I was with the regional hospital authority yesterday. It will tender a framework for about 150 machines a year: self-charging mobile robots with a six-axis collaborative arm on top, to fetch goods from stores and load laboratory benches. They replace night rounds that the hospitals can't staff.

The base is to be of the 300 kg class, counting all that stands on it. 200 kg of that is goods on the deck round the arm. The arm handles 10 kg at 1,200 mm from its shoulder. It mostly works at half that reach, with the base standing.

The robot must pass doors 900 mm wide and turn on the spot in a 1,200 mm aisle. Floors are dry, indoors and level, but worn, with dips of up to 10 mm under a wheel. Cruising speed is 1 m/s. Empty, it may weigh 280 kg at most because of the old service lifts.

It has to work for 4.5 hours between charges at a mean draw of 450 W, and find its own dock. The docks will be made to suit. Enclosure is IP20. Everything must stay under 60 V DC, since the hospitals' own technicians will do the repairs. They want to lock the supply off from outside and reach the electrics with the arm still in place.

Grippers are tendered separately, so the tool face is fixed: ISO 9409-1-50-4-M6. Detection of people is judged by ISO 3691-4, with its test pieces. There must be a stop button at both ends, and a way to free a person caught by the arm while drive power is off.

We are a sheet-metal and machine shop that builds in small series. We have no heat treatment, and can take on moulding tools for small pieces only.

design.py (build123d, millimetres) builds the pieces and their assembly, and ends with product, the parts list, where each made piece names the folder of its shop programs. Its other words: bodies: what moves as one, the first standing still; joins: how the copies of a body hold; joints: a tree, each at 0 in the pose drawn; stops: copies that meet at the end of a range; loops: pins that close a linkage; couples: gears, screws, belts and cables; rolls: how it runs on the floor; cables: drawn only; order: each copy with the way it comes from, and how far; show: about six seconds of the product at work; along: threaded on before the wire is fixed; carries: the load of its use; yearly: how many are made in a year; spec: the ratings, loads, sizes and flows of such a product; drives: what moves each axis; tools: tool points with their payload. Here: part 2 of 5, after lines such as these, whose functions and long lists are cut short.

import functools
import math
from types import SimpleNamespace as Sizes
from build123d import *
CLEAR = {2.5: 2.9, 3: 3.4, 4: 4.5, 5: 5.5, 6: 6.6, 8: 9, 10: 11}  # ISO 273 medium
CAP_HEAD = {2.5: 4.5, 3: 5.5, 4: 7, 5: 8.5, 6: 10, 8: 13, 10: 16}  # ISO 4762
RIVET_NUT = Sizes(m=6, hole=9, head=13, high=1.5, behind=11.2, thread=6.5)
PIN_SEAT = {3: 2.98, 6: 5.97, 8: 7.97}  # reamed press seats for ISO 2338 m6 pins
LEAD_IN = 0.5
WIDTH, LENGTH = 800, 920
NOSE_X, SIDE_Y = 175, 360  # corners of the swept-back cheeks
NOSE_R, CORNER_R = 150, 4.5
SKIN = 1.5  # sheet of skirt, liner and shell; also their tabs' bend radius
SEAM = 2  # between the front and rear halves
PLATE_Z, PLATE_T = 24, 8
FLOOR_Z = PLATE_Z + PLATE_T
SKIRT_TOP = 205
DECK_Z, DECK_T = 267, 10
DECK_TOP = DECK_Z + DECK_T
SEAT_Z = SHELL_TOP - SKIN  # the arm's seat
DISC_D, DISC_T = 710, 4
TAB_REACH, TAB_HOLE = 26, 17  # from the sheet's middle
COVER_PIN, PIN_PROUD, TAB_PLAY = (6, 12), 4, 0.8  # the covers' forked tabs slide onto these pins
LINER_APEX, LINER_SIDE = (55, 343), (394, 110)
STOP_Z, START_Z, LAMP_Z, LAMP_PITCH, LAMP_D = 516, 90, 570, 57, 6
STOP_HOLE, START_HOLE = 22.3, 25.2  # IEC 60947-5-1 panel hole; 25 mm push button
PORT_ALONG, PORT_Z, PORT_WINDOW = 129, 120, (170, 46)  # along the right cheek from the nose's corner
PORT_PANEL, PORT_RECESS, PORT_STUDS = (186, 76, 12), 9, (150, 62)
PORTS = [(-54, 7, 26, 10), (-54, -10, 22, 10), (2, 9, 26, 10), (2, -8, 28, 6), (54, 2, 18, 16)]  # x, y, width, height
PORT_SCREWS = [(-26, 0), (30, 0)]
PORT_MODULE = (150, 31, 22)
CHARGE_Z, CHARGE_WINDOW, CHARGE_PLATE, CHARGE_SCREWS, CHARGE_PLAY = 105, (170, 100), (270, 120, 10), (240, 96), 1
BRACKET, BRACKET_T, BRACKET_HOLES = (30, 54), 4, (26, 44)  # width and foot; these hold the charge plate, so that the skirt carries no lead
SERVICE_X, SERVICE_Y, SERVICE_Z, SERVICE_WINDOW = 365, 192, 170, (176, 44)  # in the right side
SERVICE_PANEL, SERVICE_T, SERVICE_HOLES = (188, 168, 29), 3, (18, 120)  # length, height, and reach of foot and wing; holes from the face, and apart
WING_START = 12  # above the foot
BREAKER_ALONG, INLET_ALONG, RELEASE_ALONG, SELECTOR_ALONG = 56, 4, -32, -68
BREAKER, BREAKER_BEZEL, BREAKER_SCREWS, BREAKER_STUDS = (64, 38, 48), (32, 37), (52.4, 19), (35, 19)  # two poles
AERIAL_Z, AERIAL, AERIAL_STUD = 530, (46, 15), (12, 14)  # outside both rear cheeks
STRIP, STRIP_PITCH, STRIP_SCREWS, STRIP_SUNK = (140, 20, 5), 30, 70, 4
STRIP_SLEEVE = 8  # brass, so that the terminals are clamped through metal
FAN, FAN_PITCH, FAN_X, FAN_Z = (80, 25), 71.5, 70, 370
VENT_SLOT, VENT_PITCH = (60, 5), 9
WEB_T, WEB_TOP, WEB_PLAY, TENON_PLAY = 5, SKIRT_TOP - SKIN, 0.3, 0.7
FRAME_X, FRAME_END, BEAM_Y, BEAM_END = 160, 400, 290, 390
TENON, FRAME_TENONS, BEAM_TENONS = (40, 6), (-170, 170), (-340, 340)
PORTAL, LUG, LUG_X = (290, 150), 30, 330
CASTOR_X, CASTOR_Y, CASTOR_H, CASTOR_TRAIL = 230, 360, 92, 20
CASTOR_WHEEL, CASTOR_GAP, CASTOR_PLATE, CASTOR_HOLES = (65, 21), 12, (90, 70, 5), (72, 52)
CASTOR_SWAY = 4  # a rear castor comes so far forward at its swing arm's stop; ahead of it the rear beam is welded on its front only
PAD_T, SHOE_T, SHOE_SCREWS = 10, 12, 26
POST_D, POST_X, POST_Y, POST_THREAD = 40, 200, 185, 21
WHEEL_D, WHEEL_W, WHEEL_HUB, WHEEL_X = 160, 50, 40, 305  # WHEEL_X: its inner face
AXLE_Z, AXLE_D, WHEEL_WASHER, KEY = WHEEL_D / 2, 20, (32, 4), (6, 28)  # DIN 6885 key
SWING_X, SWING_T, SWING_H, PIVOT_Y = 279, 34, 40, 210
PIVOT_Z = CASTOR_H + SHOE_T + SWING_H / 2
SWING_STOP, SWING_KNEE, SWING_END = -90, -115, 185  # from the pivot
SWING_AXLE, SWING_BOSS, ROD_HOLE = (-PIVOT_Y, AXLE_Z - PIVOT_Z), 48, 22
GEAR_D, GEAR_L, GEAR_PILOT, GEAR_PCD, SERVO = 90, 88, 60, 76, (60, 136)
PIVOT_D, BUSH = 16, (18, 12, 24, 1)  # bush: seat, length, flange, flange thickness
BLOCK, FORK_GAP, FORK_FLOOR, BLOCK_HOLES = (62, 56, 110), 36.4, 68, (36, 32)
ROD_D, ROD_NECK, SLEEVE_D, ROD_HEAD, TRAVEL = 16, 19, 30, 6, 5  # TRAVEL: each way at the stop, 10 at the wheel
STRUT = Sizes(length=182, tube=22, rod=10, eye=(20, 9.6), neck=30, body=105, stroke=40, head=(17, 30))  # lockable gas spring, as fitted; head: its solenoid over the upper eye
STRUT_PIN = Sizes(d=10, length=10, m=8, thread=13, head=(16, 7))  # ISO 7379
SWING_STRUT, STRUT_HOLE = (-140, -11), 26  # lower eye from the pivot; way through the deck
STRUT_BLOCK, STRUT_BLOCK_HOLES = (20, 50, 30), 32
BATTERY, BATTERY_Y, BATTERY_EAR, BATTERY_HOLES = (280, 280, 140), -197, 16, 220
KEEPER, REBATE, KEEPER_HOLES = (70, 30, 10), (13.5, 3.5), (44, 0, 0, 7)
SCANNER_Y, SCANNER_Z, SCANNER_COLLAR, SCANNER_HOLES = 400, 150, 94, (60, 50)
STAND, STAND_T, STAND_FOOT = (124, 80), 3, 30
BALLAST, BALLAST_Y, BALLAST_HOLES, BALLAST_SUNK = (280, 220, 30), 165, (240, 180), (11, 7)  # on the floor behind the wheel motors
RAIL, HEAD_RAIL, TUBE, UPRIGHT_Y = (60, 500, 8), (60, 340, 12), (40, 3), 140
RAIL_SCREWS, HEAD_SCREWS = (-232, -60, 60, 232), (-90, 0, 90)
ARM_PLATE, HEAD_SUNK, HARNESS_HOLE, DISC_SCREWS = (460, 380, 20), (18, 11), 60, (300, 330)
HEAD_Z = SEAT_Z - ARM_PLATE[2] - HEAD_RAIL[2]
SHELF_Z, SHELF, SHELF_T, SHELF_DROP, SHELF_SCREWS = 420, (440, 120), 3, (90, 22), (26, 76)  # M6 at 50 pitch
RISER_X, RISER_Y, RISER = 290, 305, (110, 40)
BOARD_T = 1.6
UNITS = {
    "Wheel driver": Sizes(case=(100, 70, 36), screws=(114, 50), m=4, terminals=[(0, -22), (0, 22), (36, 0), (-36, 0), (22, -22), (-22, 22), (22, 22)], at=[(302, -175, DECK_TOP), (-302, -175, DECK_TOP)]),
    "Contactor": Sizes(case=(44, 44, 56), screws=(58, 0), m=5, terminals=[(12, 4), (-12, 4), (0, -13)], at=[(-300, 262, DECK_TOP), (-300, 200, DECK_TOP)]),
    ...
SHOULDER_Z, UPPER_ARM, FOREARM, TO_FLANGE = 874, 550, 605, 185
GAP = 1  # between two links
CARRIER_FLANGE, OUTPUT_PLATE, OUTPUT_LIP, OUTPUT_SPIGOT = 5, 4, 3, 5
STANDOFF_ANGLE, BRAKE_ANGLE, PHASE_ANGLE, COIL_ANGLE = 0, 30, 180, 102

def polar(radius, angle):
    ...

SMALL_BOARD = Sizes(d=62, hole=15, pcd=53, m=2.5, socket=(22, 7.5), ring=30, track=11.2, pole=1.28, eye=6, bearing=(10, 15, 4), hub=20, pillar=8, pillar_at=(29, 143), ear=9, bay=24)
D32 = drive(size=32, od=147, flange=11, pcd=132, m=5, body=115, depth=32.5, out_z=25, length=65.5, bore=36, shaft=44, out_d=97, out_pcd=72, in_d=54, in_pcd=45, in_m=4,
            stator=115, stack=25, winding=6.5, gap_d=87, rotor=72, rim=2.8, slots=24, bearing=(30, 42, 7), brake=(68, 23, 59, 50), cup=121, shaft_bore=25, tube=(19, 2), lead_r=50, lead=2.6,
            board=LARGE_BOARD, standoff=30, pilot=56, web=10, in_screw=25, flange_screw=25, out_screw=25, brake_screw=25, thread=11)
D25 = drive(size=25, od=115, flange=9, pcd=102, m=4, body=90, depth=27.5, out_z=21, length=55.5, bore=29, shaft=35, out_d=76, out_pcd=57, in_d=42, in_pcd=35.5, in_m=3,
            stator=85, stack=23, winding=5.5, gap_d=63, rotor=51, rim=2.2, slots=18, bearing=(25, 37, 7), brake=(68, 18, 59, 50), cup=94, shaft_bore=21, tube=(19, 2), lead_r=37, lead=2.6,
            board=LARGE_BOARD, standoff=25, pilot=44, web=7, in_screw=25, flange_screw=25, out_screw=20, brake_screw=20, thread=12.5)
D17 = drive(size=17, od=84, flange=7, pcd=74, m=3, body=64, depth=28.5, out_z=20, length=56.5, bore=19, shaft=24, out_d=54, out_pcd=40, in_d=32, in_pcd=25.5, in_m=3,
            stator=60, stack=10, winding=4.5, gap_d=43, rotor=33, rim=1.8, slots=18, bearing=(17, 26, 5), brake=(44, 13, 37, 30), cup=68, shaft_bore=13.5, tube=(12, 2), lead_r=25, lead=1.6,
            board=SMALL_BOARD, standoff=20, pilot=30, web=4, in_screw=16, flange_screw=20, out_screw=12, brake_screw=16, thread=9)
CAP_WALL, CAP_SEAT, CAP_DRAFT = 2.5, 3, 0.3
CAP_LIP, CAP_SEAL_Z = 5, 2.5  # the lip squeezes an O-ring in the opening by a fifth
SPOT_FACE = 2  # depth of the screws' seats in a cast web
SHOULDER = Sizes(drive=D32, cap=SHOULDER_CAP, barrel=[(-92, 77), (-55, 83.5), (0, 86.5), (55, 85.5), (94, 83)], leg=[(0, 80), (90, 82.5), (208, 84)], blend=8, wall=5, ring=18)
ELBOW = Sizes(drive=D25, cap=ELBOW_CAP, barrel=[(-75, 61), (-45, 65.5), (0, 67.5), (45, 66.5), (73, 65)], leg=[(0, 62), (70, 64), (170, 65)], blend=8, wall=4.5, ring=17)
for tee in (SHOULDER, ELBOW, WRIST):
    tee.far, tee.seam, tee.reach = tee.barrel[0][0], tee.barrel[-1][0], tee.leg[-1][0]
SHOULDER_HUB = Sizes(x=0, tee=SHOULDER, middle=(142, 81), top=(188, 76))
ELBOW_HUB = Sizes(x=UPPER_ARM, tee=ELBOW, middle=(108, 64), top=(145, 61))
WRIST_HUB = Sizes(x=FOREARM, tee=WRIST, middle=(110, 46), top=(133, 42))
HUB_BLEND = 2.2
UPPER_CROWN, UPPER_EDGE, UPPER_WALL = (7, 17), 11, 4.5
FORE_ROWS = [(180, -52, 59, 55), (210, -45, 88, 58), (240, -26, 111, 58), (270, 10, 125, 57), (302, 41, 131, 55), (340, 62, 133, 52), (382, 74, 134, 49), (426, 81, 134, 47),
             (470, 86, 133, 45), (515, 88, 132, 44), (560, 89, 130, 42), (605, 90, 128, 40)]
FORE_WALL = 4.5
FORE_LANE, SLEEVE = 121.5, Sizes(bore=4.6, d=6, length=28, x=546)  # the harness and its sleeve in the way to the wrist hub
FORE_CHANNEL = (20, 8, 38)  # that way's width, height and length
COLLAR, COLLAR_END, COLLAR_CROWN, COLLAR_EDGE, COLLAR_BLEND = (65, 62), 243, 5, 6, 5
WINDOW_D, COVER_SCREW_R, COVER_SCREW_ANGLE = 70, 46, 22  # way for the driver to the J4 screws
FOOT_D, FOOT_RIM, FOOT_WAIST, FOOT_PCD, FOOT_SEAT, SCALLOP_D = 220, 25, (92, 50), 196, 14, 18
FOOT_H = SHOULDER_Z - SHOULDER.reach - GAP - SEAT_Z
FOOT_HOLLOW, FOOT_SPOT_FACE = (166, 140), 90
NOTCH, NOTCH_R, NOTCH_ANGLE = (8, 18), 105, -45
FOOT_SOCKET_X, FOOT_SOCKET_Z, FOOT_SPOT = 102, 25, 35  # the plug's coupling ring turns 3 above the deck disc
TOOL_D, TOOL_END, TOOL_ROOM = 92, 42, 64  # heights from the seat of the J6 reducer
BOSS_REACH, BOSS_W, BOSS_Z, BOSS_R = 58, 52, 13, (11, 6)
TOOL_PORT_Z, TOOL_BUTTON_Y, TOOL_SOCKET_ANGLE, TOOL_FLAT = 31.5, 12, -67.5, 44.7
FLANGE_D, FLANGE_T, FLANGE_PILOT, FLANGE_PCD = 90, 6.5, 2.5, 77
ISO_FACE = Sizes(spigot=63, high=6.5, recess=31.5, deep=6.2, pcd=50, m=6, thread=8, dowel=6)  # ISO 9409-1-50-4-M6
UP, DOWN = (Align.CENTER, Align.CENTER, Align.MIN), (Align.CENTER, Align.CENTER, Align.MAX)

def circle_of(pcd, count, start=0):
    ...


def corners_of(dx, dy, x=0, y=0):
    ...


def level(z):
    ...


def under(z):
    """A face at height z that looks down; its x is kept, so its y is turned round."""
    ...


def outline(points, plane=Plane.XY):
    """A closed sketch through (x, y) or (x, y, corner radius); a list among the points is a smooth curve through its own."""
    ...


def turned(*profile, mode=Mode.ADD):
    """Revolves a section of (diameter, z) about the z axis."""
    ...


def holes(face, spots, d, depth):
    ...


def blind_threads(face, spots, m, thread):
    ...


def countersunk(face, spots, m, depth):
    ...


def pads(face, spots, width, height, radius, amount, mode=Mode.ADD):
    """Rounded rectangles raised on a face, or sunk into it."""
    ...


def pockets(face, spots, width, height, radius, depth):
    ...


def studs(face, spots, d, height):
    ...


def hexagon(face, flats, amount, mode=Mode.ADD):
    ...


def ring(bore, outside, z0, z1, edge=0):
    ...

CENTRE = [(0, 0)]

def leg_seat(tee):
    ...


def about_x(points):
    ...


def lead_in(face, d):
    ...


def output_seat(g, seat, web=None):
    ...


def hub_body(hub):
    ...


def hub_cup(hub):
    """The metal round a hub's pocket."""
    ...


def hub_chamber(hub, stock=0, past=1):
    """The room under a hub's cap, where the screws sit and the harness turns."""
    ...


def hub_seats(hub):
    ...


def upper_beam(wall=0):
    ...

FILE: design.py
def roots(link, x):
    """The edges along which a lofted beam runs into the round hub or collar at x."""
    rounds = [face for face in link.faces() if face.geom_type not in (GeomType.BSPLINE, GeomType.PLANE)]
    return [e for face in rounds for e in face.edges().filter_by(GeomType.BSPLINE) if abs(e.center().X - x) < 100 and e.bounding_box().size.Z > 1]


def upper_body():
    with BuildPart() as body:
        add([upper_beam(), hub_body(SHOULDER_HUB), hub_body(ELBOW_HUB)])
        for hub in (SHOULDER_HUB, ELBOW_HUB):
            fillet(roots(body, hub.x), HUB_BLEND)
    return body.part


def upper_room(stock=0, past=1):
    with BuildPart() as room:
        add(upper_beam(UPPER_WALL))
        for hub in (SHOULDER_HUB, ELBOW_HUB):
            add(hub_cup(hub), mode=Mode.SUBTRACT)
            add(hub_chamber(hub, stock, past))
    return room.part


def make_upper_arm():
    with BuildPart() as arm:
        add(upper_body())
        add(upper_room(), mode=Mode.SUBTRACT)
        hub_seats(SHOULDER_HUB)
        hub_seats(ELBOW_HUB)
    return arm.part


@functools.cache
def fore_beam(wall=0):
    with BuildPart() as beam:
        for k, (x, inner, outer, half) in enumerate(FORE_ROWS):
            before, after = FORE_ROWS[max(k - 1, 0)], FORE_ROWS[min(k + 1, len(FORE_ROWS) - 1)]
            thick = [wall * math.hypot(1, (after[i] - before[i]) / (after[0] - before[0])) for i in (1, 2)]
            y0, y1 = inner + thick[0], outer - thick[1]
            with BuildSketch(Plane.YZ.offset(x)):
                with BuildLine():
                    oval = [((y0 + y1) / 2 + (y1 - y0) * c, 2 * (half - wall) * s) for c, s in circle_of(1, 16, 180)]
                    add(Edge.make_spline(oval, periodic=True, parameters=list(range(17))))
                make_face()
        loft()
    return beam.part


COLLAR_WEB = ELBOW.reach + CARRIER_FLANGE + D25.floor_z + D25.web
COVER_FACE = Plane((COLLAR_END + COLLAR_CROWN + 1, 0, 0), x_dir=(0, -1, 0), z_dir=(1, 0, 0))
COVER_SCREWS = [polar(COVER_SCREW_R, side * COVER_SCREW_ANGLE) for side in (-1, 1)]


@functools.cache
def fore_collar():
    mouth = ELBOW.reach + GAP
    return about_x([(mouth, 0), (mouth, COLLAR[0]), (COLLAR_END, COLLAR[1], COLLAR_EDGE), (COLLAR_END + COLLAR_CROWN, 10), (COLLAR_END + COLLAR_CROWN, 0)])


@functools.cache
def fore_body():
    with BuildPart() as body:
        add([fore_beam(), fore_collar(), hub_body(WRIST_HUB)])
        fillet(roots(body, COLLAR_END), COLLAR_BLEND)
        fillet(roots(body, FOREARM), HUB_BLEND)
    return body.part


def fore_room(stock=0, past=1):
    floor, roof, window_end = COLLAR_WEB + SPOT_FACE, COLLAR_END - 6, FORE_ROWS[4][0] + past
    with BuildPart() as room:
        add(fore_beam(FORE_WALL))
        add(about_x([(ELBOW.reach, 0), (ELBOW.reach, COLLAR[0] - 1), (floor, COLLAR[0] - 1, 4), (floor, 0)]), mode=Mode.SUBTRACT)
        add(about_x([(floor, 0), (floor, COLLAR[1] - 4, 4), (roof, COLLAR[1] - 5, 4), (roof, WINDOW_D / 2), (window_end, WINDOW_D / 2), (window_end, 0)]))
        add(hub_cup(WRIST_HUB), mode=Mode.SUBTRACT)
        add(hub_chamber(WRIST_HUB, stock, past))
        with BuildSketch(Plane.YZ.offset(SLEEVE.x)):
            with Locations((FORE_LANE, 0)):
                SlotOverall(*FORE_CHANNEL[:2], rotation=90)
        extrude(amount=FORE_CHANNEL[2])
    return room.part


def make_forearm():
    with BuildPart() as arm:
        add(fore_body())
        add(fore_room(), mode=Mode.SUBTRACT)
        holes(Plane.YZ.offset(COLLAR_WEB + SPOT_FACE), CENTRE, D25.spot_face, SPOT_FACE)
        output_seat(D25, leg_seat(ELBOW))
        hub_seats(WRIST_HUB)
        holes(COVER_FACE, COVER_SCREWS, 4, 14)
    return arm.part


def make_forearm_cover():
    """Closes the window in the forearm's crank, and follows its skin."""
    with BuildPart() as cover:
        add([fore_beam(), fore_collar()])
        with Locations(Plane.YZ.offset(COLLAR_END - 1)):
            Cylinder(WINDOW_D / 2 - 1, WINDOW_D, align=UP, mode=Mode.INTERSECT)
        add(fore_beam(FORE_WALL - 1.5), mode=Mode.SUBTRACT)
        with BuildPart():
            pads(COVER_FACE, [(COVER_SCREW_R - 12, 0)], 30, 48, 6, -COLLAR_CROWN - 1)
            with BuildPart(mode=Mode.SUBTRACT):
                add(fore_collar())
                holes(COVER_FACE, CENTRE, WINDOW_D - 4, 20)
        holes(COVER_FACE, COVER_SCREWS, CLEAR[4], 10)
    return cover.part


def make_cover_gasket():
    """Foam tape round the cover's edge, which the window squeezes by a third."""
    with BuildPart() as gasket:
        add([fore_beam(), fore_collar()])
        with Locations(Plane.YZ.offset(COLLAR_END - 1)):
            add(ring(WINDOW_D - 2, WINDOW_D + 1, 0, WINDOW_D), mode=Mode.INTERSECT)
        add(fore_beam(FORE_WALL - 1.5), mode=Mode.SUBTRACT)
    return gasket.part


def make_harness_sleeve():
    return ring(SLEEVE.bore, SLEEVE.d, 0, SLEEVE.length)


def cap_dome(cap):
    well = CAP_HEAD[cap.m] / 2 + 0.6
    with BuildPart() as dome:
        turned((0, cap.h), (cap.d - 2 * CAP_DRAFT, cap.h, cap.h / 2), (cap.d, 0), (0, 0))
        with Locations(level(CAP_SEAT)):
            with PolarLocations(cap.pcd / 2, 2):
                Cone(well, well + CAP_DRAFT, cap.h, align=UP, mode=Mode.SUBTRACT)
    return dome.part


def make_cap(cap):
    """Round cap with a sealing lip and two sunk screws."""
    lip, roof, inside, boss = cap.opening - 0.4, cap.h - CAP_WALL, cap.d - 2 * CAP_WALL, CAP_HEAD[cap.m] / 2 + 2.1
    with BuildPart() as part:
        add(cap_dome(cap))
        with BuildPart(mode=Mode.SUBTRACT):
            turned((0, 0), (inside, 0), (inside - 2 * CAP_DRAFT, roof, cap.h / 2 - CAP_WALL), (0, roof))
            with PolarLocations(cap.pcd / 2, 2):
                Cone(boss, boss + CAP_DRAFT, cap.h, align=UP, mode=Mode.SUBTRACT)
        turned((lip + CAP_DRAFT, roof), (lip, 1 - CAP_LIP), (lip - 1, -CAP_LIP), (lip - 3, -CAP_LIP), (lip - 3 - CAP_DRAFT, roof))
        fillet(part.edges().filter_by(lambda e: e.is_closed and abs(e.center().Z - roof) < 0.01 and lip / 2 - 2 < e.radius < lip / 2 + 1), 0.7)
        holes(level(CAP_SEAT), circle_of(cap.pcd, 2), CLEAR[cap.m], CAP_SEAT)
    return part.part


FOOT_OUTPUT = Plane((0, 0, FOOT_H + GAP - CARRIER_FLANGE), x_dir=(0, 1, 0), z_dir=(0, 0, -1))
FOOT_BOLTS = circle_of(FOOT_PCD, 8, 22.5)
FOOT_DOWELS = circle_of(2 * NOTCH_R, 2, NOTCH_ANGLE)
FOOT_SOCKET = Plane((FOOT_SOCKET_X, 0, FOOT_SOCKET_Z), x_dir=(0, 1, 0), z_dir=(1, 0, 0))
FOOT_ROOF = FOOT_OUTPUT.origin.Z - D32.floor_z - D32.web
FOOT_FLARE = [(FOOT_D / 2, FOOT_RIM), FOOT_WAIST, (SHOULDER.leg[-1][1], FOOT_H)]


def make_foot():
    with BuildPart() as foot:
        revolve(outline([(FOOT_HOLLOW[0] / 2, 0), (FOOT_D / 2, 0), FOOT_FLARE, (0, FOOT_H), (0, FOOT_ROOF), (FOOT_HOLLOW[1] / 2, FOOT_ROOF, 6)], Plane.XZ), Axis.Z)
        output_seat(D32, FOOT_OUTPUT)
        holes(level(FOOT_H), FOOT_BOLTS, SCALLOP_D, FOOT_H - FOOT_SEAT)
        holes(level(FOOT_SEAT), FOOT_BOLTS, CLEAR[8], FOOT_SEAT)
        with BuildSketch():
            with PolarLocations(NOTCH_R + NOTCH[0], 2, NOTCH_ANGLE):
                SlotCenterToCenter(2 * NOTCH[0], NOTCH[0] + 0.04)
        extrude(amount=NOTCH[1], mode=Mode.SUBTRACT)
        holes(FOOT_SOCKET.offset(10), CENTRE, FOOT_SPOT, 10)
        holes(FOOT_SOCKET, CENTRE, 20, 14)  # M20 x 1.5
        holes(FOOT_SOCKET, CENTRE, 18.5, 36)
    return foot.part


TOOL_MOUTH = GAP - CARRIER_FLANGE
TOOL_BUTTONS = [Plane((BOSS_REACH, side * TOOL_BUTTON_Y, TOOL_PORT_Z), x_dir=(0, 1, 0), z_dir=(1, 0, 0)) for side in (-1, 1)]
TOOL_SOCKET = Plane((*polar(TOOL_FLAT, TOOL_SOCKET_ANGLE), TOOL_PORT_Z), x_dir=(0, 0, 1), z_dir=(*polar(1, TOOL_SOCKET_ANGLE), 0))
TOOL_PORTS = [(TOOL_BUTTONS[0], 33), (TOOL_BUTTONS[1], 33), (TOOL_SOCKET, 14)]
TOOL_FLOOR = D17.floor_z + D17.web
TOOL_BOARD_SCREWS = circle_of(SMALL_BOARD.pcd, 3, STANDOFF_ANGLE)


def tool_plan():
    with BuildSketch() as plan:
        Circle(TOOL_D / 2)
        Rectangle(BOSS_REACH, BOSS_W, align=(Align.MIN, Align.CENTER))
        fillet(plan.vertices().filter_by(lambda v: 0 < v.X < BOSS_REACH - 1), BOSS_R[0])
        fillet(plan.vertices().group_by(Axis.X)[-1], BOSS_R[1])
        with PolarLocations(TOOL_FLAT + 2, 1, TOOL_SOCKET_ANGLE):
            Rectangle(4, 30, mode=Mode.SUBTRACT)
    return plan.sketch


def make_tool_end():
    with BuildPart() as end:
        studs(level(TOOL_MOUTH), CENTRE, TOOL_D, BOSS_Z - TOOL_MOUTH)
        extrude(level(BOSS_Z) * tool_plan(), TOOL_END - BOSS_Z)
        holes(level(TOOL_END), CENTRE, TOOL_ROOM, TOOL_END - TOOL_FLOOR)
        holes(level(TOOL_FLOOR), TOOL_BOARD_SCREWS, SMALL_BOARD.m, D17.web)
        lead_in(level(TOOL_END), TOOL_ROOM)
        output_seat(D17, Plane.XY)
        blind_threads(level(TOOL_END), circle_of(FLANGE_PCD, 8), 4, 8)
        for face, depth in TOOL_PORTS:
            holes(face, CENTRE, 12, 10)  # M12 x 1
            holes(face, CENTRE, 11, depth)
            with Locations(face.offset(-depth)):
                Cone(0, 5.5, 3.3, align=DOWN, mode=Mode.SUBTRACT)  # drill point
    return end.part


def make_tool_board():
    with BuildPart() as pcb:
        Cylinder(SMALL_BOARD.d / 2, BOARD_T, align=UP)
        Hole(SMALL_BOARD.hole / 2)
        holes(level(BOARD_T), TOOL_BOARD_SCREWS, SMALL_BOARD.m + 0.2, BOARD_T)
    return pcb.part


def make_tool_flange():
    f, top, pilot = ISO_FACE, FLANGE_T + ISO_FACE.high, TOOL_ROOM - 0.04
    with BuildPart() as flange:
        turned((0, -FLANGE_PILOT), (pilot - 1, -FLANGE_PILOT), (pilot, LEAD_IN - FLANGE_PILOT), (pilot, 0), (FLANGE_D, 0), (FLANGE_D, FLANGE_T - 1), (FLANGE_D - 2, FLANGE_T), (f.spigot, FLANGE_T),
               (f.spigot, top - 1), (f.spigot - 2, top), (f.recess + 2, top), (f.recess, top - 1), (f.recess, top - f.deep), (0, top - f.deep))
        blind_threads(level(top), circle_of(f.pcd, 4, 45), f.m, f.thread)
        holes(level(top), circle_of(f.pcd, 1), f.dowel, f.deep)
        holes(level(top), circle_of(f.pcd, 1), f.dowel - 0.2, f.deep + 1)
        holes(level(FLANGE_T), circle_of(FLANGE_PCD, 8), 8, 4)
        holes(level(FLANGE_T), circle_of(FLANGE_PCD, 8), CLEAR[4], FLANGE_T)
    return flange.part


# ---------------------------------------------------------------- bent sheet
def left_of(a, b):
    way = (Vector(*b[:2]) - Vector(*a[:2])).normalized()
    return Vector(-way.Y, way.X)


def inset(path, by):
    """A path of (x, y) and (x, y, bend radius), moved to its left."""
    moved = []
    for k, point in enumerate(path):
        before = left_of(*path[max(k - 1, 0):][:2])
        after = left_of(*path[min(k, len(path) - 2):][:2])
        at = Vector(*point[:2]) + (before + after) * (by / (1 + before.dot(after)))
        moved.append((at.X, at.Y, *(r - math.copysign(1, before.cross(after).Z) * by for r in point[2:])))
    return moved


def strip(middle, thickness, plane=Plane.XY):
    """The section of a bent sheet, from its middle line."""
    return outline(inset(middle, -thickness / 2) + inset(middle, thickness / 2)[::-1], plane)


def facet(path, k):
    """The outer face of a band's k-th flat: x along it from midway between its corners, y the height above the floor."""
    a, b = Vector(*path[k][:2]), Vector(*path[k + 1][:2])
    return Plane((a + b) / 2, x_dir=b - a, z_dir=-left_of(path[k], path[k + 1]))


def front_half(nose, side, nose_r):
    right = [(nose[0], -nose[1], nose_r), (side[0], -side[1], CORNER_R), (side[0], -SEAM / 2)]
    return [(-x, *rest) for x, *rest in right[::-1]] + right


PLAN = front_half((NOSE_X, LENGTH / 2), (WIDTH / 2, SIDE_Y), NOSE_R)
LINER_PLAN = front_half(LINER_APEX, LINER_SIDE, CORNER_R)
LEFT_SIDE, LEFT_CHEEK, NOSE, RIGHT_CHEEK, RIGHT_SIDE = range(5)
# Bands: tabs as (flat, width, holes along it), bent in from the lower (-1) or upper (1) edge; tab_z is their outer face. Forks open toward the seam.
SKIRT = Sizes(path=PLAN, edge=-1, tab_z=PLATE_Z - TAB_PLAY - SKIN, far_z=SKIRT_TOP - SKIN, hole=7, forked=True,
              tabs=[(LEFT_SIDE, 160, (-68,)), (NOSE, 270, (-120, 120)), (RIGHT_SIDE, 160, (68,))])
LINER = Sizes(path=LINER_PLAN, edge=1, tab_z=DECK_Z, far_z=SKIRT_TOP + 1, hole=6.5, forked=False, tabs=[(LEFT_CHEEK, 300, (-110, 110)), (RIGHT_CHEEK, 300, (-110, 110))])
SHELL = Sizes(path=PLAN, edge=-1, tab_z=DECK_TOP + TAB_PLAY, far_z=SEAT_Z, hole=7, forked=True, tabs=[(LEFT_SIDE, 280, (-128,)), (NOSE, 270, (-120, 120)), (RIGHT_SIDE, 280, (128,))])
NOSE_FACE = facet(PLAN, NOSE)
PORT_AT = (PORT_ALONG - math.dist(PLAN[3][:2], PLAN[4][:2]) / 2, PORT_Z)
TURNED_ROUND = Rot(0, 0, 180)


def both_ends(spots):
    return [*spots, *[(-x, -y) for x, y in spots]]


def tab_holes(band):
    spots = [facet(band.path, k).from_local_coords((along, 0, -SKIN / 2 - TAB_HOLE)) for k, _, places in band.tabs for along in places]
    return [(p.X, p.Y) for p in spots]


def bent_band(band):
    edge_z, middle_z = band.tab_z - 2 * SKIN * band.edge, band.tab_z - SKIN / 2 * band.edge
    extrude(strip(inset(band.path, SKIN / 2), SKIN, level(edge_z)), band.far_z - edge_z, dir=(0, 0, 1))
    for k, width, _ in band.tabs:
        face = facet(band.path, k)
        across = Plane(face.origin - face.z_dir * SKIN / 2, x_dir=-face.z_dir, z_dir=face.x_dir)
        extrude(strip([(0, edge_z - band.edge), (0, middle_z, 1.5 * SKIN), (TAB_REACH, middle_z)], SKIN, across), width / 2, both=True)
    holes(level(middle_z + SKIN), tab_holes(band), band.hole, 2 * SKIN)
    if band.forked:
        with Locations(*[(x, y + TAB_REACH / 2, middle_z) for x, y in tab_holes(band)]):
            Box(band.hole, TAB_REACH, 2 * SKIN, mode=Mode.SUBTRACT)


def whole_plan(by=0):
    half = [(x, y, max(r, 2)) for x, y, r in inset(PLAN, by)[1:-1]]
    return outline(half + [(-x, -y, r) for x, y, r in half])


# ---------------------------------------------------------------- covers
def make_front_skirt():
    cheek = facet(PLAN, RIGHT_CHEEK)
    with BuildPart() as skirt:
        bent_band(SKIRT)
        holes(NOSE_FACE, [(0, START_Z)], START_HOLE, SKIN)
        pockets(cheek, [PORT_AT], *PORT_WINDOW, 3.5, SKIN)
        holes(cheek, corners_of(*PORT_STUDS, *PORT_AT), 4, SKIN)
    return skirt.part


def make_rear_skirt():
    with BuildPart() as skirt:
        bent_band(SKIRT)
        pockets(NOSE_FACE, [(0, CHARGE_Z)], *CHARGE_WINDOW, 8, SKIN)
        pockets(facet(PLAN, LEFT_SIDE), [(SERVICE_Y - (SIDE_Y + SEAM / 2) / 2, SERVICE_Z)], *SERVICE_WINDOW, 8, SKIN)
    return skirt.part


SKIRT_SCREWS = corners_of(2 * LUG_X, 0, 0, -BEAM_Y - (WEB_T + LUG) / 2)  # reached through holes in the deck plate


def make_slot_floor():
    with BuildPart() as floor:
        extrude(outline(PLAN + [p[:2] for p in inset(LINER_PLAN, 12)[::-1]]), SKIN, dir=(0, 0, 1))
        with BuildSketch():
            SlotCenterPoint((0, 50 - SCANNER_Y), (0, -SCANNER_Y), SCANNER_COLLAR + 3)
        extrude(amount=SKIN, mode=Mode.SUBTRACT)
        holes(level(SKIN), SKIRT_SCREWS, 6.5, SKIN)
    return floor.part


def make_slot_liner():
    with BuildPart() as liner:
        bent_band(LINER)
    return liner.part


LAMPS = [((k - 1.5) * LAMP_PITCH, LAMP_Z) for k in range(4)]
FAN_SCREWS = [spot for side in (-1, 1) for spot in corners_of(FAN_PITCH, FAN_PITCH, side * FAN_X, FAN_Z)]


def make_front_shell():
    with BuildPart() as shell:
        bent_band(SHELL)
        holes(NOSE_FACE, [(0, STOP_Z)], STOP_HOLE, SKIN)
        holes(NOSE_FACE, LAMPS, LAMP_D, SKIN)
    return shell.part


def make_rear_shell():
    with BuildPart() as shell:
        bent_band(SHELL)
        holes(NOSE_FACE, [(0, STOP_Z)], STOP_HOLE, SKIN)
        holes(NOSE_FACE, FAN_SCREWS, CLEAR[4], SKIN)
        for cheek in (LEFT_CHEEK, RIGHT_CHEEK):
            holes(facet(PLAN, cheek), [(0, AERIAL_Z)], AERIAL_STUD[0] + 0.5, SKIN)
        pockets(NOSE_FACE, [(side * FAN_X, FAN_Z + k * VENT_PITCH) for side in (-1, 1) for k in range(-3, 4)], *VENT_SLOT, 2, SKIN)
    return shell.part


def make_shell_top():
    """Roof of one shell half, with which it slides out from under the deck disc while the arm stays on."""
    with BuildPart() as top:
        extrude(outline(PLAN), SKIN, dir=(0, 0, 1))
        holes(level(SKIN), CENTRE, FOOT_D + 6, SKIN)
        holes(level(SKIN), corners_of(*DISC_SCREWS)[::2], 7, SKIN)
    return top.part


def make_deck_disc():
    with BuildPart() as disc:
        add(ring(FOOT_D + 2, DISC_D, 0, DISC_T))
        countersunk(level(DISC_T), corners_of(*DISC_SCREWS), 4, DISC_T)
    return disc.part


def make_port_panel():
    width, height, thick = PORT_PANEL
    with BuildPart() as panel:
        pads(level(0), CENTRE, width, height, 5, -thick)
        pockets(level(0), CENTRE, *PORT_WINDOW, 3.5, PORT_RECESS)
        for x, y, wide, high in PORTS:
            pockets(level(0), [(x, y)], wide, high, 2.2, thick)
        holes(level(0), corners_of(*PORT_STUDS), 5, thick)
        holes(level(0), PORT_SCREWS, CLEAR[3], thick)
    return panel.part


def make_port_module():
    with BuildPart() as module:
        pads(level(0), CENTRE, *PORT_MODULE[:2], 3, -PORT_MODULE[2])
        for x, y, wide, high in PORTS:
            pads(level(0), [(x, y)], wide - 0.6, high - 0.6, 2, 3)
            pockets(level(3), [(x, y)], wide - 6, high - 3.5, 0.5, 11)
        holes(level(0), PORT_SCREWS, 3, 7)
    return module.part


STRIPS = [(0, k * STRIP_PITCH) for k in (-1, 0, 1)]  # minus, pilot, plus
STRIP_BOLTS = [spot for at in STRIPS for spot in corners_of(STRIP_SCREWS, 0, *at)]


def make_charge_plate():
    width, height, thick = CHARGE_PLATE
    with BuildPart() as plate:
        pads(level(0), CENTRE, width, height, 5, -thick)
        pockets(level(0), STRIPS, STRIP[0] + 0.6, STRIP[1] + 0.6, 5.3, STRIP_SUNK)
        countersunk(level(0), corners_of(*CHARGE_SCREWS), 5, thick)
        holes(level(0), STRIP_BOLTS, STRIP_SLEEVE + 0.5, thick)
    return plate.part


def make_charge_strip():
    with BuildPart() as bar:
        pads(level(0), CENTRE, *STRIP[:2], 5, STRIP[2])
        countersunk(level(STRIP[2]), corners_of(STRIP_SCREWS, 0), 5, STRIP[2])
    return bar.part


def angle_path(foot, height, t):
    """Middle line of an angle that stands on y = 0, with its face on x = 0."""
    return [(-foot, t / 2), (-t / 2, t / 2, 1.5 * t), (-t / 2, height)]


def angle_face(z):
    """The face of such an angle, at that height above the floor."""
    return Plane((0, z - FLOOR_Z, 0), x_dir=(0, 0, -1), z_dir=(1, 0, 0))


BRACKET_PATH = angle_path(BRACKET[1], CHARGE_Z + CHARGE_PLATE[1] / 2 - FLOOR_Z, BRACKET_T)
BRACKET_Y = LENGTH / 2 - SKIN - CHARGE_PLAY - CHARGE_PLATE[2]
BRACKET_SCREWS = [spot for back in BRACKET_HOLES for spot in corners_of(CHARGE_SCREWS[0], 0, 0, BRACKET_Y - back)]
SERVICE_PATH = angle_path(-SERVICE_PANEL[2], SERVICE_PANEL[1], SERVICE_T)
SERVICE_SCREWS = corners_of(0, SERVICE_HOLES[1], SERVICE_X + SERVICE_HOLES[0], SERVICE_Y)
SERVICE_PORTS = [(INLET_ALONG, 0), (RELEASE_ALONG, 0), (SELECTOR_ALONG, 0)]


def make_charge_bracket():
    with BuildPart() as bracket:
        extrude(strip(BRACKET_PATH, BRACKET_T), BRACKET[0] / 2, both=True)
        holes(crown(BRACKET_T), [(-back, 0) for back in BRACKET_HOLES], CLEAR[5], BRACKET_T)
        holes(angle_face(CHARGE_Z), corners_of(0, CHARGE_SCREWS[1]), 5, BRACKET_T)
    return bracket.part


def make_service_panel():
    """Carries the main breaker, the inlet for a hand-held charger, and the key and selector that free the brakes. Its wing keeps fingers from the drive wheel."""
    (length, height, reach), t, face = SERVICE_PANEL, SERVICE_T, angle_face(SERVICE_Z)
    corner = -length / 2 - 1.5 * t
    with BuildPart() as panel:
        extrude(strip(SERVICE_PATH, t), length / 2, both=True)
        extrude(strip([(-t / 2, 0), (-t / 2, corner, 1.5 * t), (reach, corner)], t, crown(WING_START)), height - WING_START, dir=(0, 1, 0))
        holes(crown(t), corners_of(0, SERVICE_HOLES[1], SERVICE_HOLES[0]), CLEAR[5], t)
        holes(face, SERVICE_PORTS, STOP_HOLE, t)
        pockets(face, [(BREAKER_ALONG, 0)], BREAKER_BEZEL[0] + 0.6, BREAKER_BEZEL[1] + 0.6, 1.5, t)
        holes(face, corners_of(*BREAKER_SCREWS, BREAKER_ALONG), CLEAR[3], t)
    return panel.part


# ---------------------------------------------------------------- chassis
POSTS = corners_of(2 * POST_X, 2 * POST_Y)
SIDES = (1, -1)  # right, left
BLOCK_THREADS = corners_of(*BLOCK_HOLES)
BLOCK_SCREWS = [(side * SWING_X + x, PIVOT_Y + y) for side in SIDES for x, y in BLOCK_THREADS]
RODS = [(side * SWING_X, PIVOT_Y + SWING_STOP) for side in SIDES]
BATTERY_FRONT = BATTERY_Y - BATTERY[1] / 2
BATTERY_SCREWS = corners_of(BATTERY_HOLES, 0, 0, BATTERY_FRONT - BATTERY_EAR / 2)
KEEPER_Y = BATTERY_FRONT + BATTERY[1] + BATTERY_EAR + 0.5 - REBATE[0] + KEEPER[1] / 2
KEEPER_SCREWS = [(x, KEEPER_Y + y) for x, y in corners_of(*KEEPER_HOLES)]
STAND_SCREWS = corners_of(STAND[0] + STAND_FOOT + 6, 50, 0, -SCANNER_Y)
EARTH_SCREW = (60, 325)
BALLAST_SCREWS = corners_of(*BALLAST_HOLES, 0, BALLAST_Y)


def unit_screws(z, m):
    return [spot for u in UNITS.values() for x, y, at_z in u.at if (at_z, u.m) == (z, m) for spot in corners_of(*u.screws, x, y)]


FLOOR_THREADS = {4: unit_screws(FLOOR_Z, 4), 5: SERVICE_SCREWS + BATTERY_SCREWS + KEEPER_SCREWS + both_ends(STAND_SCREWS) + BRACKET_SCREWS + [EARTH_SCREW], 6: BALLAST_SCREWS}
FLOOR_SUNK = [(x, -y) for x, y in POSTS + BLOCK_SCREWS + RODS]  # M10, as seen from below

def make_chassis_plate():
    top, bay_y = level(PLATE_T), CASTOR_Y + 50
    with BuildPart() as plate:
        extrude(whole_plan(5), PLATE_T, dir=(0, 0, 1))
        pockets(top, [(side * CASTOR_X, y) for side in SIDES for y in (-bay_y, bay_y - CASTOR_SWAY)], 126, 226, 56, PLATE_T)
        pockets(top, corners_of(2 * WHEEL_X + 106, 0), 120, WHEEL_D + 10, 10, PLATE_T)
        pockets(top, corners_of(2 * SWING_X - 20, 0), 2 * (SWING_X - FRAME_X - 18), 2 * SWING_BOSS, 10, PLATE_T)
        with Locations(*[(side * FRAME_X, y) for side in SIDES for y in FRAME_TENONS]):
            Box(WEB_T + TENON_PLAY, TENON[0] + TENON_PLAY, PLATE_T, align=UP, mode=Mode.SUBTRACT)
        with Locations(*both_ends([(x, BEAM_Y) for x in BEAM_TENONS])):
            Box(TENON[0] + TENON_PLAY, WEB_T + TENON_PLAY, PLATE_T, align=UP, mode=Mode.SUBTRACT)
        holes(Plane((*UNITS["Sounder"].at[0][:2], PLATE_T)), CENTRE + circle_of(30, 6), 8, PLATE_T)
        holes(top, both_ends(tab_holes(SKIRT)), PIN_SEAT[COVER_PIN[0]], PLATE_T)
        for m, spots in FLOOR_THREADS.items():
            holes(top, spots, m, PLATE_T)
        countersunk(under(0), FLOOR_SUNK, 10, PLATE_T)
    return plate.part


WEB_H = WEB_TOP - FLOOR_Z
PAD_EDGE = (CASTOR_PLATE[0] / 2 + 5, CASTOR_PLATE[1] / 2 + 4)


def pad_slots(*places):
    """The load holds a castor pad's tenons against the upper edges of these slots."""
    with Locations(*[(x, CASTOR_H + PAD_T - FLOOR_Z) for x in places]):
        Rectangle(TENON[0] + 2, PAD_T + WEB_PLAY, align=(Align.CENTER, Align.MAX), mode=Mode.SUBTRACT)


def make_side_frame():
    with BuildPart() as frame:
        with BuildSketch():
            half = [(FRAME_END, 0), (FRAME_END, CASTOR_H + PAD_T + 10 - FLOOR_Z), (BEAM_Y + 25, WEB_H)]
            Polygon(*half, *[(-x, y) for x, y in half[::-1]], align=None)
            with Locations(*[(x, 0) for x in FRAME_TENONS]):
                Rectangle(TENON[0], 2 * TENON[1])
            RectangleRounded(SERVO[0] + 26, 212, 15, mode=Mode.SUBTRACT)  # way for the wheel motor
            with Locations((-BEAM_Y, WEB_H), (BEAM_Y, WEB_H)):
                Rectangle(WEB_T + WEB_PLAY, WEB_H + 1, mode=Mode.SUBTRACT)
            with Locations((-170, 90)):
                RectangleRounded(150, 90, 20, mode=Mode.SUBTRACT)
            with Locations((190, 100)):
                RectangleRounded(150, 80, 12, mode=Mode.SUBTRACT)
            pad_slots(TENON[0] / 2 - CASTOR_Y - PAD_EDGE[1])
        extrude(amount=WEB_T)
    return frame.part


def beam_plan():
    with BuildSketch() as plan:
        Rectangle(2 * BEAM_END, WEB_H, align=(Align.CENTER, Align.MIN))
        with Locations(*[(x, 0) for x in BEAM_TENONS]):
            Rectangle(TENON[0], 2 * TENON[1])
        with Locations((-FRAME_X, 0), (FRAME_X, 0)):
            Rectangle(WEB_T + WEB_PLAY, WEB_H, mode=Mode.SUBTRACT)
        RectangleRounded(PORTAL[0], 2 * PORTAL[1], 12, mode=Mode.SUBTRACT)  # way for the battery at the nose, and for the charge leads at the tail
    return plan.sketch


def make_cross_beam():
    with BuildPart() as beam:
        with BuildSketch():
            add(beam_plan())
            with Locations((-275, 114), (275, 114)):
                RectangleRounded(150, 60, 15, mode=Mode.SUBTRACT)
            pad_slots(-CASTOR_X, CASTOR_X)
        extrude(amount=WEB_T)
    return beam.part


def make_rear_beam():
    with BuildPart() as beam:
        with BuildSketch():
            add(beam_plan())
            with Locations(*corners_of(2 * BEAM_END, 0, 0, PIVOT_Z - FLOOR_Z)):  # the swing arms go in from the sides
                RectangleRounded(2 * (BEAM_END - SWING_X) + SWING_T + 14, SWING_H + 18, 6, mode=Mode.SUBTRACT)
        extrude(amount=WEB_T)
    return beam.part


def make_castor_pad():
    frame, beam = FRAME_X + WEB_T / 2 - CASTOR_X, CASTOR_Y - BEAM_Y - WEB_T / 2
    out, front = PAD_EDGE[0], -PAD_EDGE[1]
    with BuildPart() as pad:
        extrude(outline([(frame, front), (out, front, 14), (out, beam), (frame + 8, beam), (frame, beam - 8)], level(-PAD_T / 2)), PAD_T, dir=(0, 0, 1))
        with Locations((frame, front + TENON[0] / 2)):
            Box(2 * WEB_T, TENON[0], PAD_T)
        with Locations((0, beam)):
            Box(TENON[0], 2 * WEB_T, PAD_T)
        holes(level(PAD_T / 2), corners_of(*CASTOR_HOLES), 8, PAD_T)
    return pad.part


def make_skirt_lug():
    with BuildPart() as lug:
        Box(LUG, LUG, PLATE_T, align=DOWN)
        fillet(lug.edges().filter_by(Axis.Z).group_by(Axis.Y)[0], 8)
        Hole(5 / 2)
    return lug.part


POST_L = DECK_Z - FLOOR_Z


def make_post():
    with BuildPart() as post:
        Cylinder(POST_D / 2, POST_L, align=UP)
        chamfer(post.edges().filter_by(GeomType.CIRCLE), 1)
        blind_threads(level(POST_L), CENTRE, 10, POST_THREAD)
        blind_threads(under(0), CENTRE, 10, POST_THREAD)
    return post.part


def hat(width, height, foot, t):
    """Middle line of a hat section whose crown is that wide and high inside."""
    x, radius = (width + t) / 2, 1.5 * t
    return [(-x - foot, t / 2), (-x, t / 2, radius), (-x, height + t / 2, radius), (x, height + t / 2, radius), (x, t / 2, radius), (x + foot, t / 2)]


STAND_PATH = hat(STAND[0] - 2 * STAND_T, SCANNER_Z - FLOOR_Z - STAND_T, STAND_FOOT, STAND_T)
SHELF_PATH = [(SHELF_T / 2, -SHELF_DROP[0]), (SHELF_T / 2, -SHELF_T / 2, 5.5), (SHELF[1], -SHELF_T / 2, 5.5), (SHELF[1], -SHELF_DROP[1])]


def crown(y):
    """The face of a bent section that looks up at height y; its own y runs against the section's z."""
    return Plane((0, y, 0), x_dir=(1, 0, 0), z_dir=(0, 1, 0))


def make_battery_keeper():
    """The battery's rear flange slides under its rebate."""
    length, width, height = KEEPER
    with BuildPart() as keeper:
        Box(*KEEPER, align=UP)
        with Locations((0, (REBATE[0] - width) / 2)):
            Box(length, *REBATE, align=UP, mode=Mode.SUBTRACT)
        holes(level(height), corners_of(*KEEPER_HOLES), CLEAR[5], height)
    return keeper.part


def make_ballast_plate():
    """Holds the base down when the power fails while the arm moves."""
    top = level(BALLAST[2])
    with BuildPart() as ballast:
        pads(level(0), CENTRE, *BALLAST[:2], 5, BALLAST[2])
        holes(top, corners_of(*BALLAST_HOLES), CLEAR[6], BALLAST[2])
        holes(top, corners_of(*BALLAST_HOLES), *BALLAST_SUNK)
    return ballast.part


def make_scanner_stand():
    with BuildPart() as stand:
        extrude(strip(STAND_PATH, STAND_T), STAND[1] / 2, both=True)
        holes(crown(STAND_T), [(x, y + SCANNER_Y) for x, y in STAND_SCREWS], 6.5, STAND_T)
        holes(crown(SCANNER_Z - FLOOR_Z), corners_of(*SCANNER_HOLES), CLEAR[5], STAND_T)
    return stand.part


# ---------------------------------------------------------------- running gear
SERVO_SCREWS = [(SWING_AXLE[0] + x, SWING_AXLE[1] + y) for x, y in circle_of(GEAR_PCD, 4, 45)]
TAIL_HOLES = corners_of(SHOE_SCREWS, 0, CASTOR_Y - PIVOT_Y)
SHOE_THREADS = corners_of(*CASTOR_HOLES) + corners_of(0, SHOE_SCREWS, SWING_X - CASTOR_X)


def swing_plan():
    (x, y), half = SWING_AXLE, SWING_H / 2
    with BuildSketch() as plan:
        Polygon((SWING_END, -half), (SWING_END, half), (SWING_KNEE, half), (x, y + 1.5 * half), (x, y - 1.5 * half), (SWING_KNEE, -half), align=None)
        with Locations(SWING_AXLE):
            Circle(SWING_BOSS)
        fillet(plan.vertices().filter_by(lambda v: x < v.X < 0 and abs(v.Y - y) > 0.01), 10)
    return plan.sketch


def make_swing_arm():
    top = level(SWING_T / 2)
    with BuildPart() as arm:
        extrude(swing_plan(), SWING_T / 2, both=True)
        holes(top, CENTRE, BUSH[0], SWING_T)
        holes(top, [SWING_AXLE], GEAR_PILOT, SWING_T)
        chamfer(arm.edges().filter_by(GeomType.CIRCLE).filter_by(lambda e: e.is_closed), LEAD_IN)
        holes(top, SERVO_SCREWS, CLEAR[6], SWING_T)
        holes(top, [SWING_STRUT], STRUT_PIN.m, SWING_T)
        holes(crown(SWING_H / 2), [(SWING_STOP, 0)], ROD_HOLE, SWING_H)
        holes(crown(SWING_H / 2), TAIL_HOLES, CLEAR[8], SWING_H)
    return arm.part


def make_castor_shoe():
    """Carries a rear castor under the swing arm's tail."""
    inner, outer = PAD_EDGE[0], SWING_X + SWING_T / 2 - CASTOR_X
    with BuildPart() as shoe:
        pads(level(0), [((outer - inner) / 2, 0)], inner + outer, 2 * PAD_EDGE[1], 10, SHOE_T)
        holes(level(SHOE_T), SHOE_THREADS, 8, SHOE_T)
    return shoe.part


def make_pivot_block():
    with BuildPart() as block:
        Box(*BLOCK, align=UP)
        with Locations((0, 0, FORK_FLOOR)):
            Box(FORK_GAP, BLOCK[1], BLOCK[2], align=UP, mode=Mode.SUBTRACT)
        cheek = Plane((BLOCK[0] / 2, 0, PIVOT_Z - FLOOR_Z), z_dir=(1, 0, 0))
        holes(cheek, CENTRE, PIVOT_D, BLOCK[0])
        lead_in(cheek, PIVOT_D)
        blind_threads(under(0), BLOCK_THREADS, 10, POST_THREAD)
    return block.part


CLIP = (12, 23, 1.3)  # DIN 6799: groove, outside, thickness
CLIP_Z = -BLOCK[0] - 0.3
PIN_SECTION = [(PIVOT_D - 2.04, CLIP_Z - 5), (PIVOT_D - 0.04, CLIP_Z - 4), (PIVOT_D - 0.04, 0), (21, 0), (21, 3)]


def make_pivot_pin():
    with BuildPart() as pin:
        turned((0, PIN_SECTION[0][1]), *PIN_SECTION, (0, PIN_SECTION[-1][1]))
        add(ring(CLIP[0], PIVOT_D, CLIP_Z - CLIP[2] - 0.05, CLIP_Z), mode=Mode.SUBTRACT)
    return pin.part


def make_pivot_clip():
    with BuildPart() as clip:
        add(ring(CLIP[0], CLIP[1], 0, CLIP[2]))
        Box(CLIP[1], 0.85 * CLIP[0], CLIP[2], align=(Align.MIN, Align.CENTER, Align.MIN), mode=Mode.SUBTRACT)
    return clip.part


def make_pivot_bush():
    seat, length, flange, thick = BUSH
    with BuildPart() as bush:
        turned((PIVOT_D, thick - length), (seat - 0.8, thick - length), (seat, thick - length + 0.8), (seat, 0), (flange, 0), (flange, thick), (PIVOT_D, thick))
    return bush.part


SLEEVE_H, ROD_L = (PIVOT_Z - FLOOR_Z + side * (SWING_H / 2 + TRAVEL) for side in (-1, 1))
ROD_SECTION = [(ROD_D - 1, 0), (ROD_D, LEAD_IN), (ROD_D, SLEEVE_H), (ROD_NECK, SLEEVE_H), (ROD_NECK, ROD_L), (SLEEVE_D, ROD_L), (SLEEVE_D, ROD_L + ROD_HEAD)]


def make_stop_rod():
    """Its head stops the drive wheel's rise, and the sleeve under its shoulder the wheel's fall."""
    with BuildPart() as rod:
        turned((0, 0), *ROD_SECTION, (0, ROD_SECTION[-1][1]))
        blind_threads(under(0), CENTRE, 10, POST_THREAD)
    return rod.part


def make_stop_sleeve():
    return ring(ROD_D + 0.5, SLEEVE_D, 0, SLEEVE_H)


STRUT_X, STRUT_Y, STRUT_Z = SWING_X - (SWING_T + STRUT_PIN.length) / 2, PIVOT_Y + SWING_STRUT[0], PIVOT_Z + SWING_STRUT[1]
STRUT_BLOCKS = [(side * (STRUT_X - (STRUT_PIN.length + STRUT_BLOCK[0]) / 2), STRUT_Y) for side in SIDES]
STRUT_BOLTS = [spot for at in STRUT_BLOCKS for spot in corners_of(0, STRUT_BLOCK_HOLES, *at)]
STRUT_BLOCK_FACE = Plane((STRUT_BLOCK[0] / 2, 0, STRUT_Z + STRUT.length - DECK_TOP), z_dir=(1, 0, 0))


def strut_eye(z, below, above):
    width, thick = STRUT.eye
    with BuildSketch(Plane.YZ) as eye:
        with Locations((0, z + (above - below) / 2)):
            RectangleRounded(width, above + below, width / 4)
        with Locations((0, z)):
            Circle(STRUT_PIN.d / 2 + 0.025, mode=Mode.SUBTRACT)
    extrude(eye.sketch, thick / 2, both=True)


def make_strut_tube():
    with BuildPart() as tube:
        strut_eye(0, STRUT.eye[0] / 2, STRUT.neck + 5)
        studs(level(STRUT.neck), CENTRE, STRUT.tube, STRUT.body)
        holes(level(STRUT.neck + STRUT.body), CENTRE, STRUT.rod + 0.1, 2 * STRUT.stroke)
    return tube.part


def make_strut_rod():
    start, half = STRUT.neck + STRUT.body - 1.5 * STRUT.stroke, STRUT.eye[0] / 2
    with BuildPart() as rod:
        studs(level(start), CENTRE, STRUT.rod, STRUT.length - half - start)
        strut_eye(STRUT.length, half + 2, STRUT.head[0] + 5)
        studs(level(STRUT.length + STRUT.head[0]), CENTRE, STRUT.tube, STRUT.head[1])
    return rod.part


def make_strut_pin():
    p, top = STRUT_PIN, STRUT_PIN.length + STRUT_PIN.head[1]
    with BuildPart() as pin:
        turned((0, -p.thread), (p.m - 1.5, -p.thread), (p.m, 0.75 - p.thread), (p.m, 0), (p.d, 0), (p.d, p.length), (p.head[0], p.length), (p.head[0], top), (0, top))
        hexagon(level(top), p.d / 2, -4, Mode.SUBTRACT)
    return pin.part


def make_strut_block():
    with BuildPart() as block:
        Box(*STRUT_BLOCK, align=UP)
        holes(level(STRUT_BLOCK[2]), corners_of(0, STRUT_BLOCK_HOLES), CLEAR[6], STRUT_BLOCK[2])
        holes(STRUT_BLOCK_FACE, CENTRE, STRUT_PIN.m, STRUT_BLOCK[0])
    return block.part


HUB_Z = WHEEL_X - SWING_X + SWING_T / 2  # the wheel's inner face, from the gearbox's flange
SERVO_PLUG = (SERVO[0] / 2 + 8, 24 - GEAR_L - SERVO[1])


def make_wheel_servo():
    with BuildPart() as case:
        turned((0, -GEAR_L), (GEAR_D - 12, -GEAR_L), (GEAR_D - 12, 22 - GEAR_L), (GEAR_D, 26 - GEAR_L), (GEAR_D, 0), (GEAR_PILOT - 0.04, 0), (GEAR_PILOT - 0.04, SWING_T - 5),
               (GEAR_PILOT - 2, SWING_T - 4), (30.1, SWING_T - 4), (30.1, 0), (0, 0))
        pads(under(-GEAR_L), CENTRE, SERVO[0], SERVO[0], 8, SERVO[1] - 40)
        pads(under(-GEAR_L), CENTRE, SERVO[0] - 3, SERVO[0] - 3, 12, SERVO[1])  # brake and encoder
        studs(crown(0), [(0, -SERVO_PLUG[1])], 18, SERVO_PLUG[0])
        holes(level(0), circle_of(GEAR_PCD, 4, 45), 6, 13)
    return case.part


def wheel_key(mode=Mode.ADD):
    with BuildSketch(crown(AXLE_D / 2 - 3.5)) as key:
        with Locations((0, -HUB_Z - WHEEL_HUB / 2)):
            SlotOverall(KEY[1], KEY[0], rotation=90)
    extrude(key.sketch, KEY[0], mode=mode)


def make_wheel_shaft():
    end = HUB_Z + WHEEL_HUB - 0.5
    with BuildPart() as shaft:
        turned((0, 0.2), (30, 0.2), (30, HUB_Z), (AXLE_D, HUB_Z), (AXLE_D, end - 1), (AXLE_D - 2, end), (0, end))
        wheel_key(Mode.SUBTRACT)
        holes(level(end), CENTRE, 6, 16)
    return shaft.part


def make_wheel_key():
    with BuildPart() as key:
        wheel_key()
    return key.part


RIM_D = WHEEL_D - 24


def make_wheel_centre():
    with BuildPart() as centre:
        turned((AXLE_D + 0.02, 0), (42, 0), (46, 18), (RIM_D - 14, 18), (RIM_D - 10, 0), (RIM_D, 0), (RIM_D, WHEEL_W), (RIM_D - 10, WHEEL_W), (RIM_D - 14, 28), (46, 28), (42, WHEEL_HUB),
               (AXLE_D + 0.02, WHEEL_HUB))
        Box(KEY[0] + 0.02, AXLE_D / 2 + 2.8, WHEEL_HUB, align=(Align.CENTER, Align.MIN, Align.MIN), mode=Mode.SUBTRACT)
    return centre.part


def make_tyre():
    with BuildPart() as tyre:
        turned((RIM_D, 0), (WHEEL_D, 0, 4), (WHEEL_D, WHEEL_W, 4), (RIM_D, WHEEL_W))
    return tyre.part


def make_wheel_washer():
    return ring(CLEAR[6], WHEEL_WASHER[0], 0, WHEEL_WASHER[1])


CASTOR_RACE = (56, CASTOR_H - 10)


def make_castor_plate():
    with BuildPart() as plate:
        pads(level(CASTOR_H), CENTRE, *CASTOR_PLATE[:2], 8, -CASTOR_PLATE[2])
        turned((0, CASTOR_H - 1), (CASTOR_RACE[0], CASTOR_H - 1), CASTOR_RACE, (20, CASTOR_RACE[1]), (20, CASTOR_RACE[1] - 9), (0, CASTOR_RACE[1] - 9))
        holes(level(CASTOR_H), corners_of(*CASTOR_HOLES), CLEAR[8], CASTOR_PLATE[2])
    return plate.part


def make_castor_fork():
    top, axle = CASTOR_RACE[1] - 0.1, CASTOR_WHEEL[0] / 2
    with BuildPart() as fork:
        studs(under(top), CENTRE, CASTOR_RACE[0], 12)
        leg = [(24, top - 11), (-26, top - 11), (-CASTOR_TRAIL - 13, axle - 12, 10), (-CASTOR_TRAIL + 12, axle - 12, 10)]
        extrude(outline(leg, Plane.YZ), CASTOR_GAP / 2 - 0.5, both=True)
        with Locations(Plane.YZ * Pos(-CASTOR_TRAIL, axle)):
            Cylinder(6.05, CASTOR_GAP, mode=Mode.SUBTRACT)
        holes(level(top), CENTRE, 20.1, 9.2)
    return fork.part


def make_castor_wheel():
    d, inner, outer = CASTOR_WHEEL[0], CASTOR_GAP / 2, CASTOR_GAP / 2 + CASTOR_WHEEL[1]
    with BuildPart() as pair:
        turned((0, -outer), (d, -outer, 3), (d, -inner, 3), (12, -inner), (12, inner), (d, inner, 3), (d, outer, 3), (0, outer))
    return pair.part


def make_earth_strap():
    """Conductive rubber that trails on the floor."""
    with BuildPart() as strap:
        extrude(strip([(-10, -1), (14, -1, 6), (40, 0.8 - PLATE_Z)], 2, Plane.YZ), 10, both=True)
        holes(level(0), CENTRE, CLEAR[5], 2)
    return strap.part


# ---------------------------------------------------------------- deck and enclosure frame
RAIL_BOLTS = [(side * POST_X, y) for side in SIDES for y in RAIL_SCREWS]
HEAD_BOLTS = [(side * POST_X, y) for side in SIDES for y in HEAD_SCREWS]
DECK_THREADS = {4: unit_screws(DECK_TOP, 4), 5: unit_screws(DECK_TOP, 5) + both_ends(tab_holes(LINER)), 6: STRUT_BOLTS, 8: RAIL_BOLTS}
RISERS = [Rot(0, 0, angle) * Pos(0, side * reach) for angle, reach in ((0, RISER_Y), (90, RISER_X)) for side in (-1, 1)]
UPRIGHT_Z = DECK_TOP + RAIL[2]
UPRIGHT_L, CROSS_L = HEAD_Z - UPRIGHT_Z, 2 * POST_X - TUBE[0]
SHELF_Y = UPRIGHT_Y + TUBE[0] / 2 + RIVET_NUT.high
SHELF_BOLTS = [(side * POST_X, drop) for side in SIDES for drop in SHELF_SCREWS]
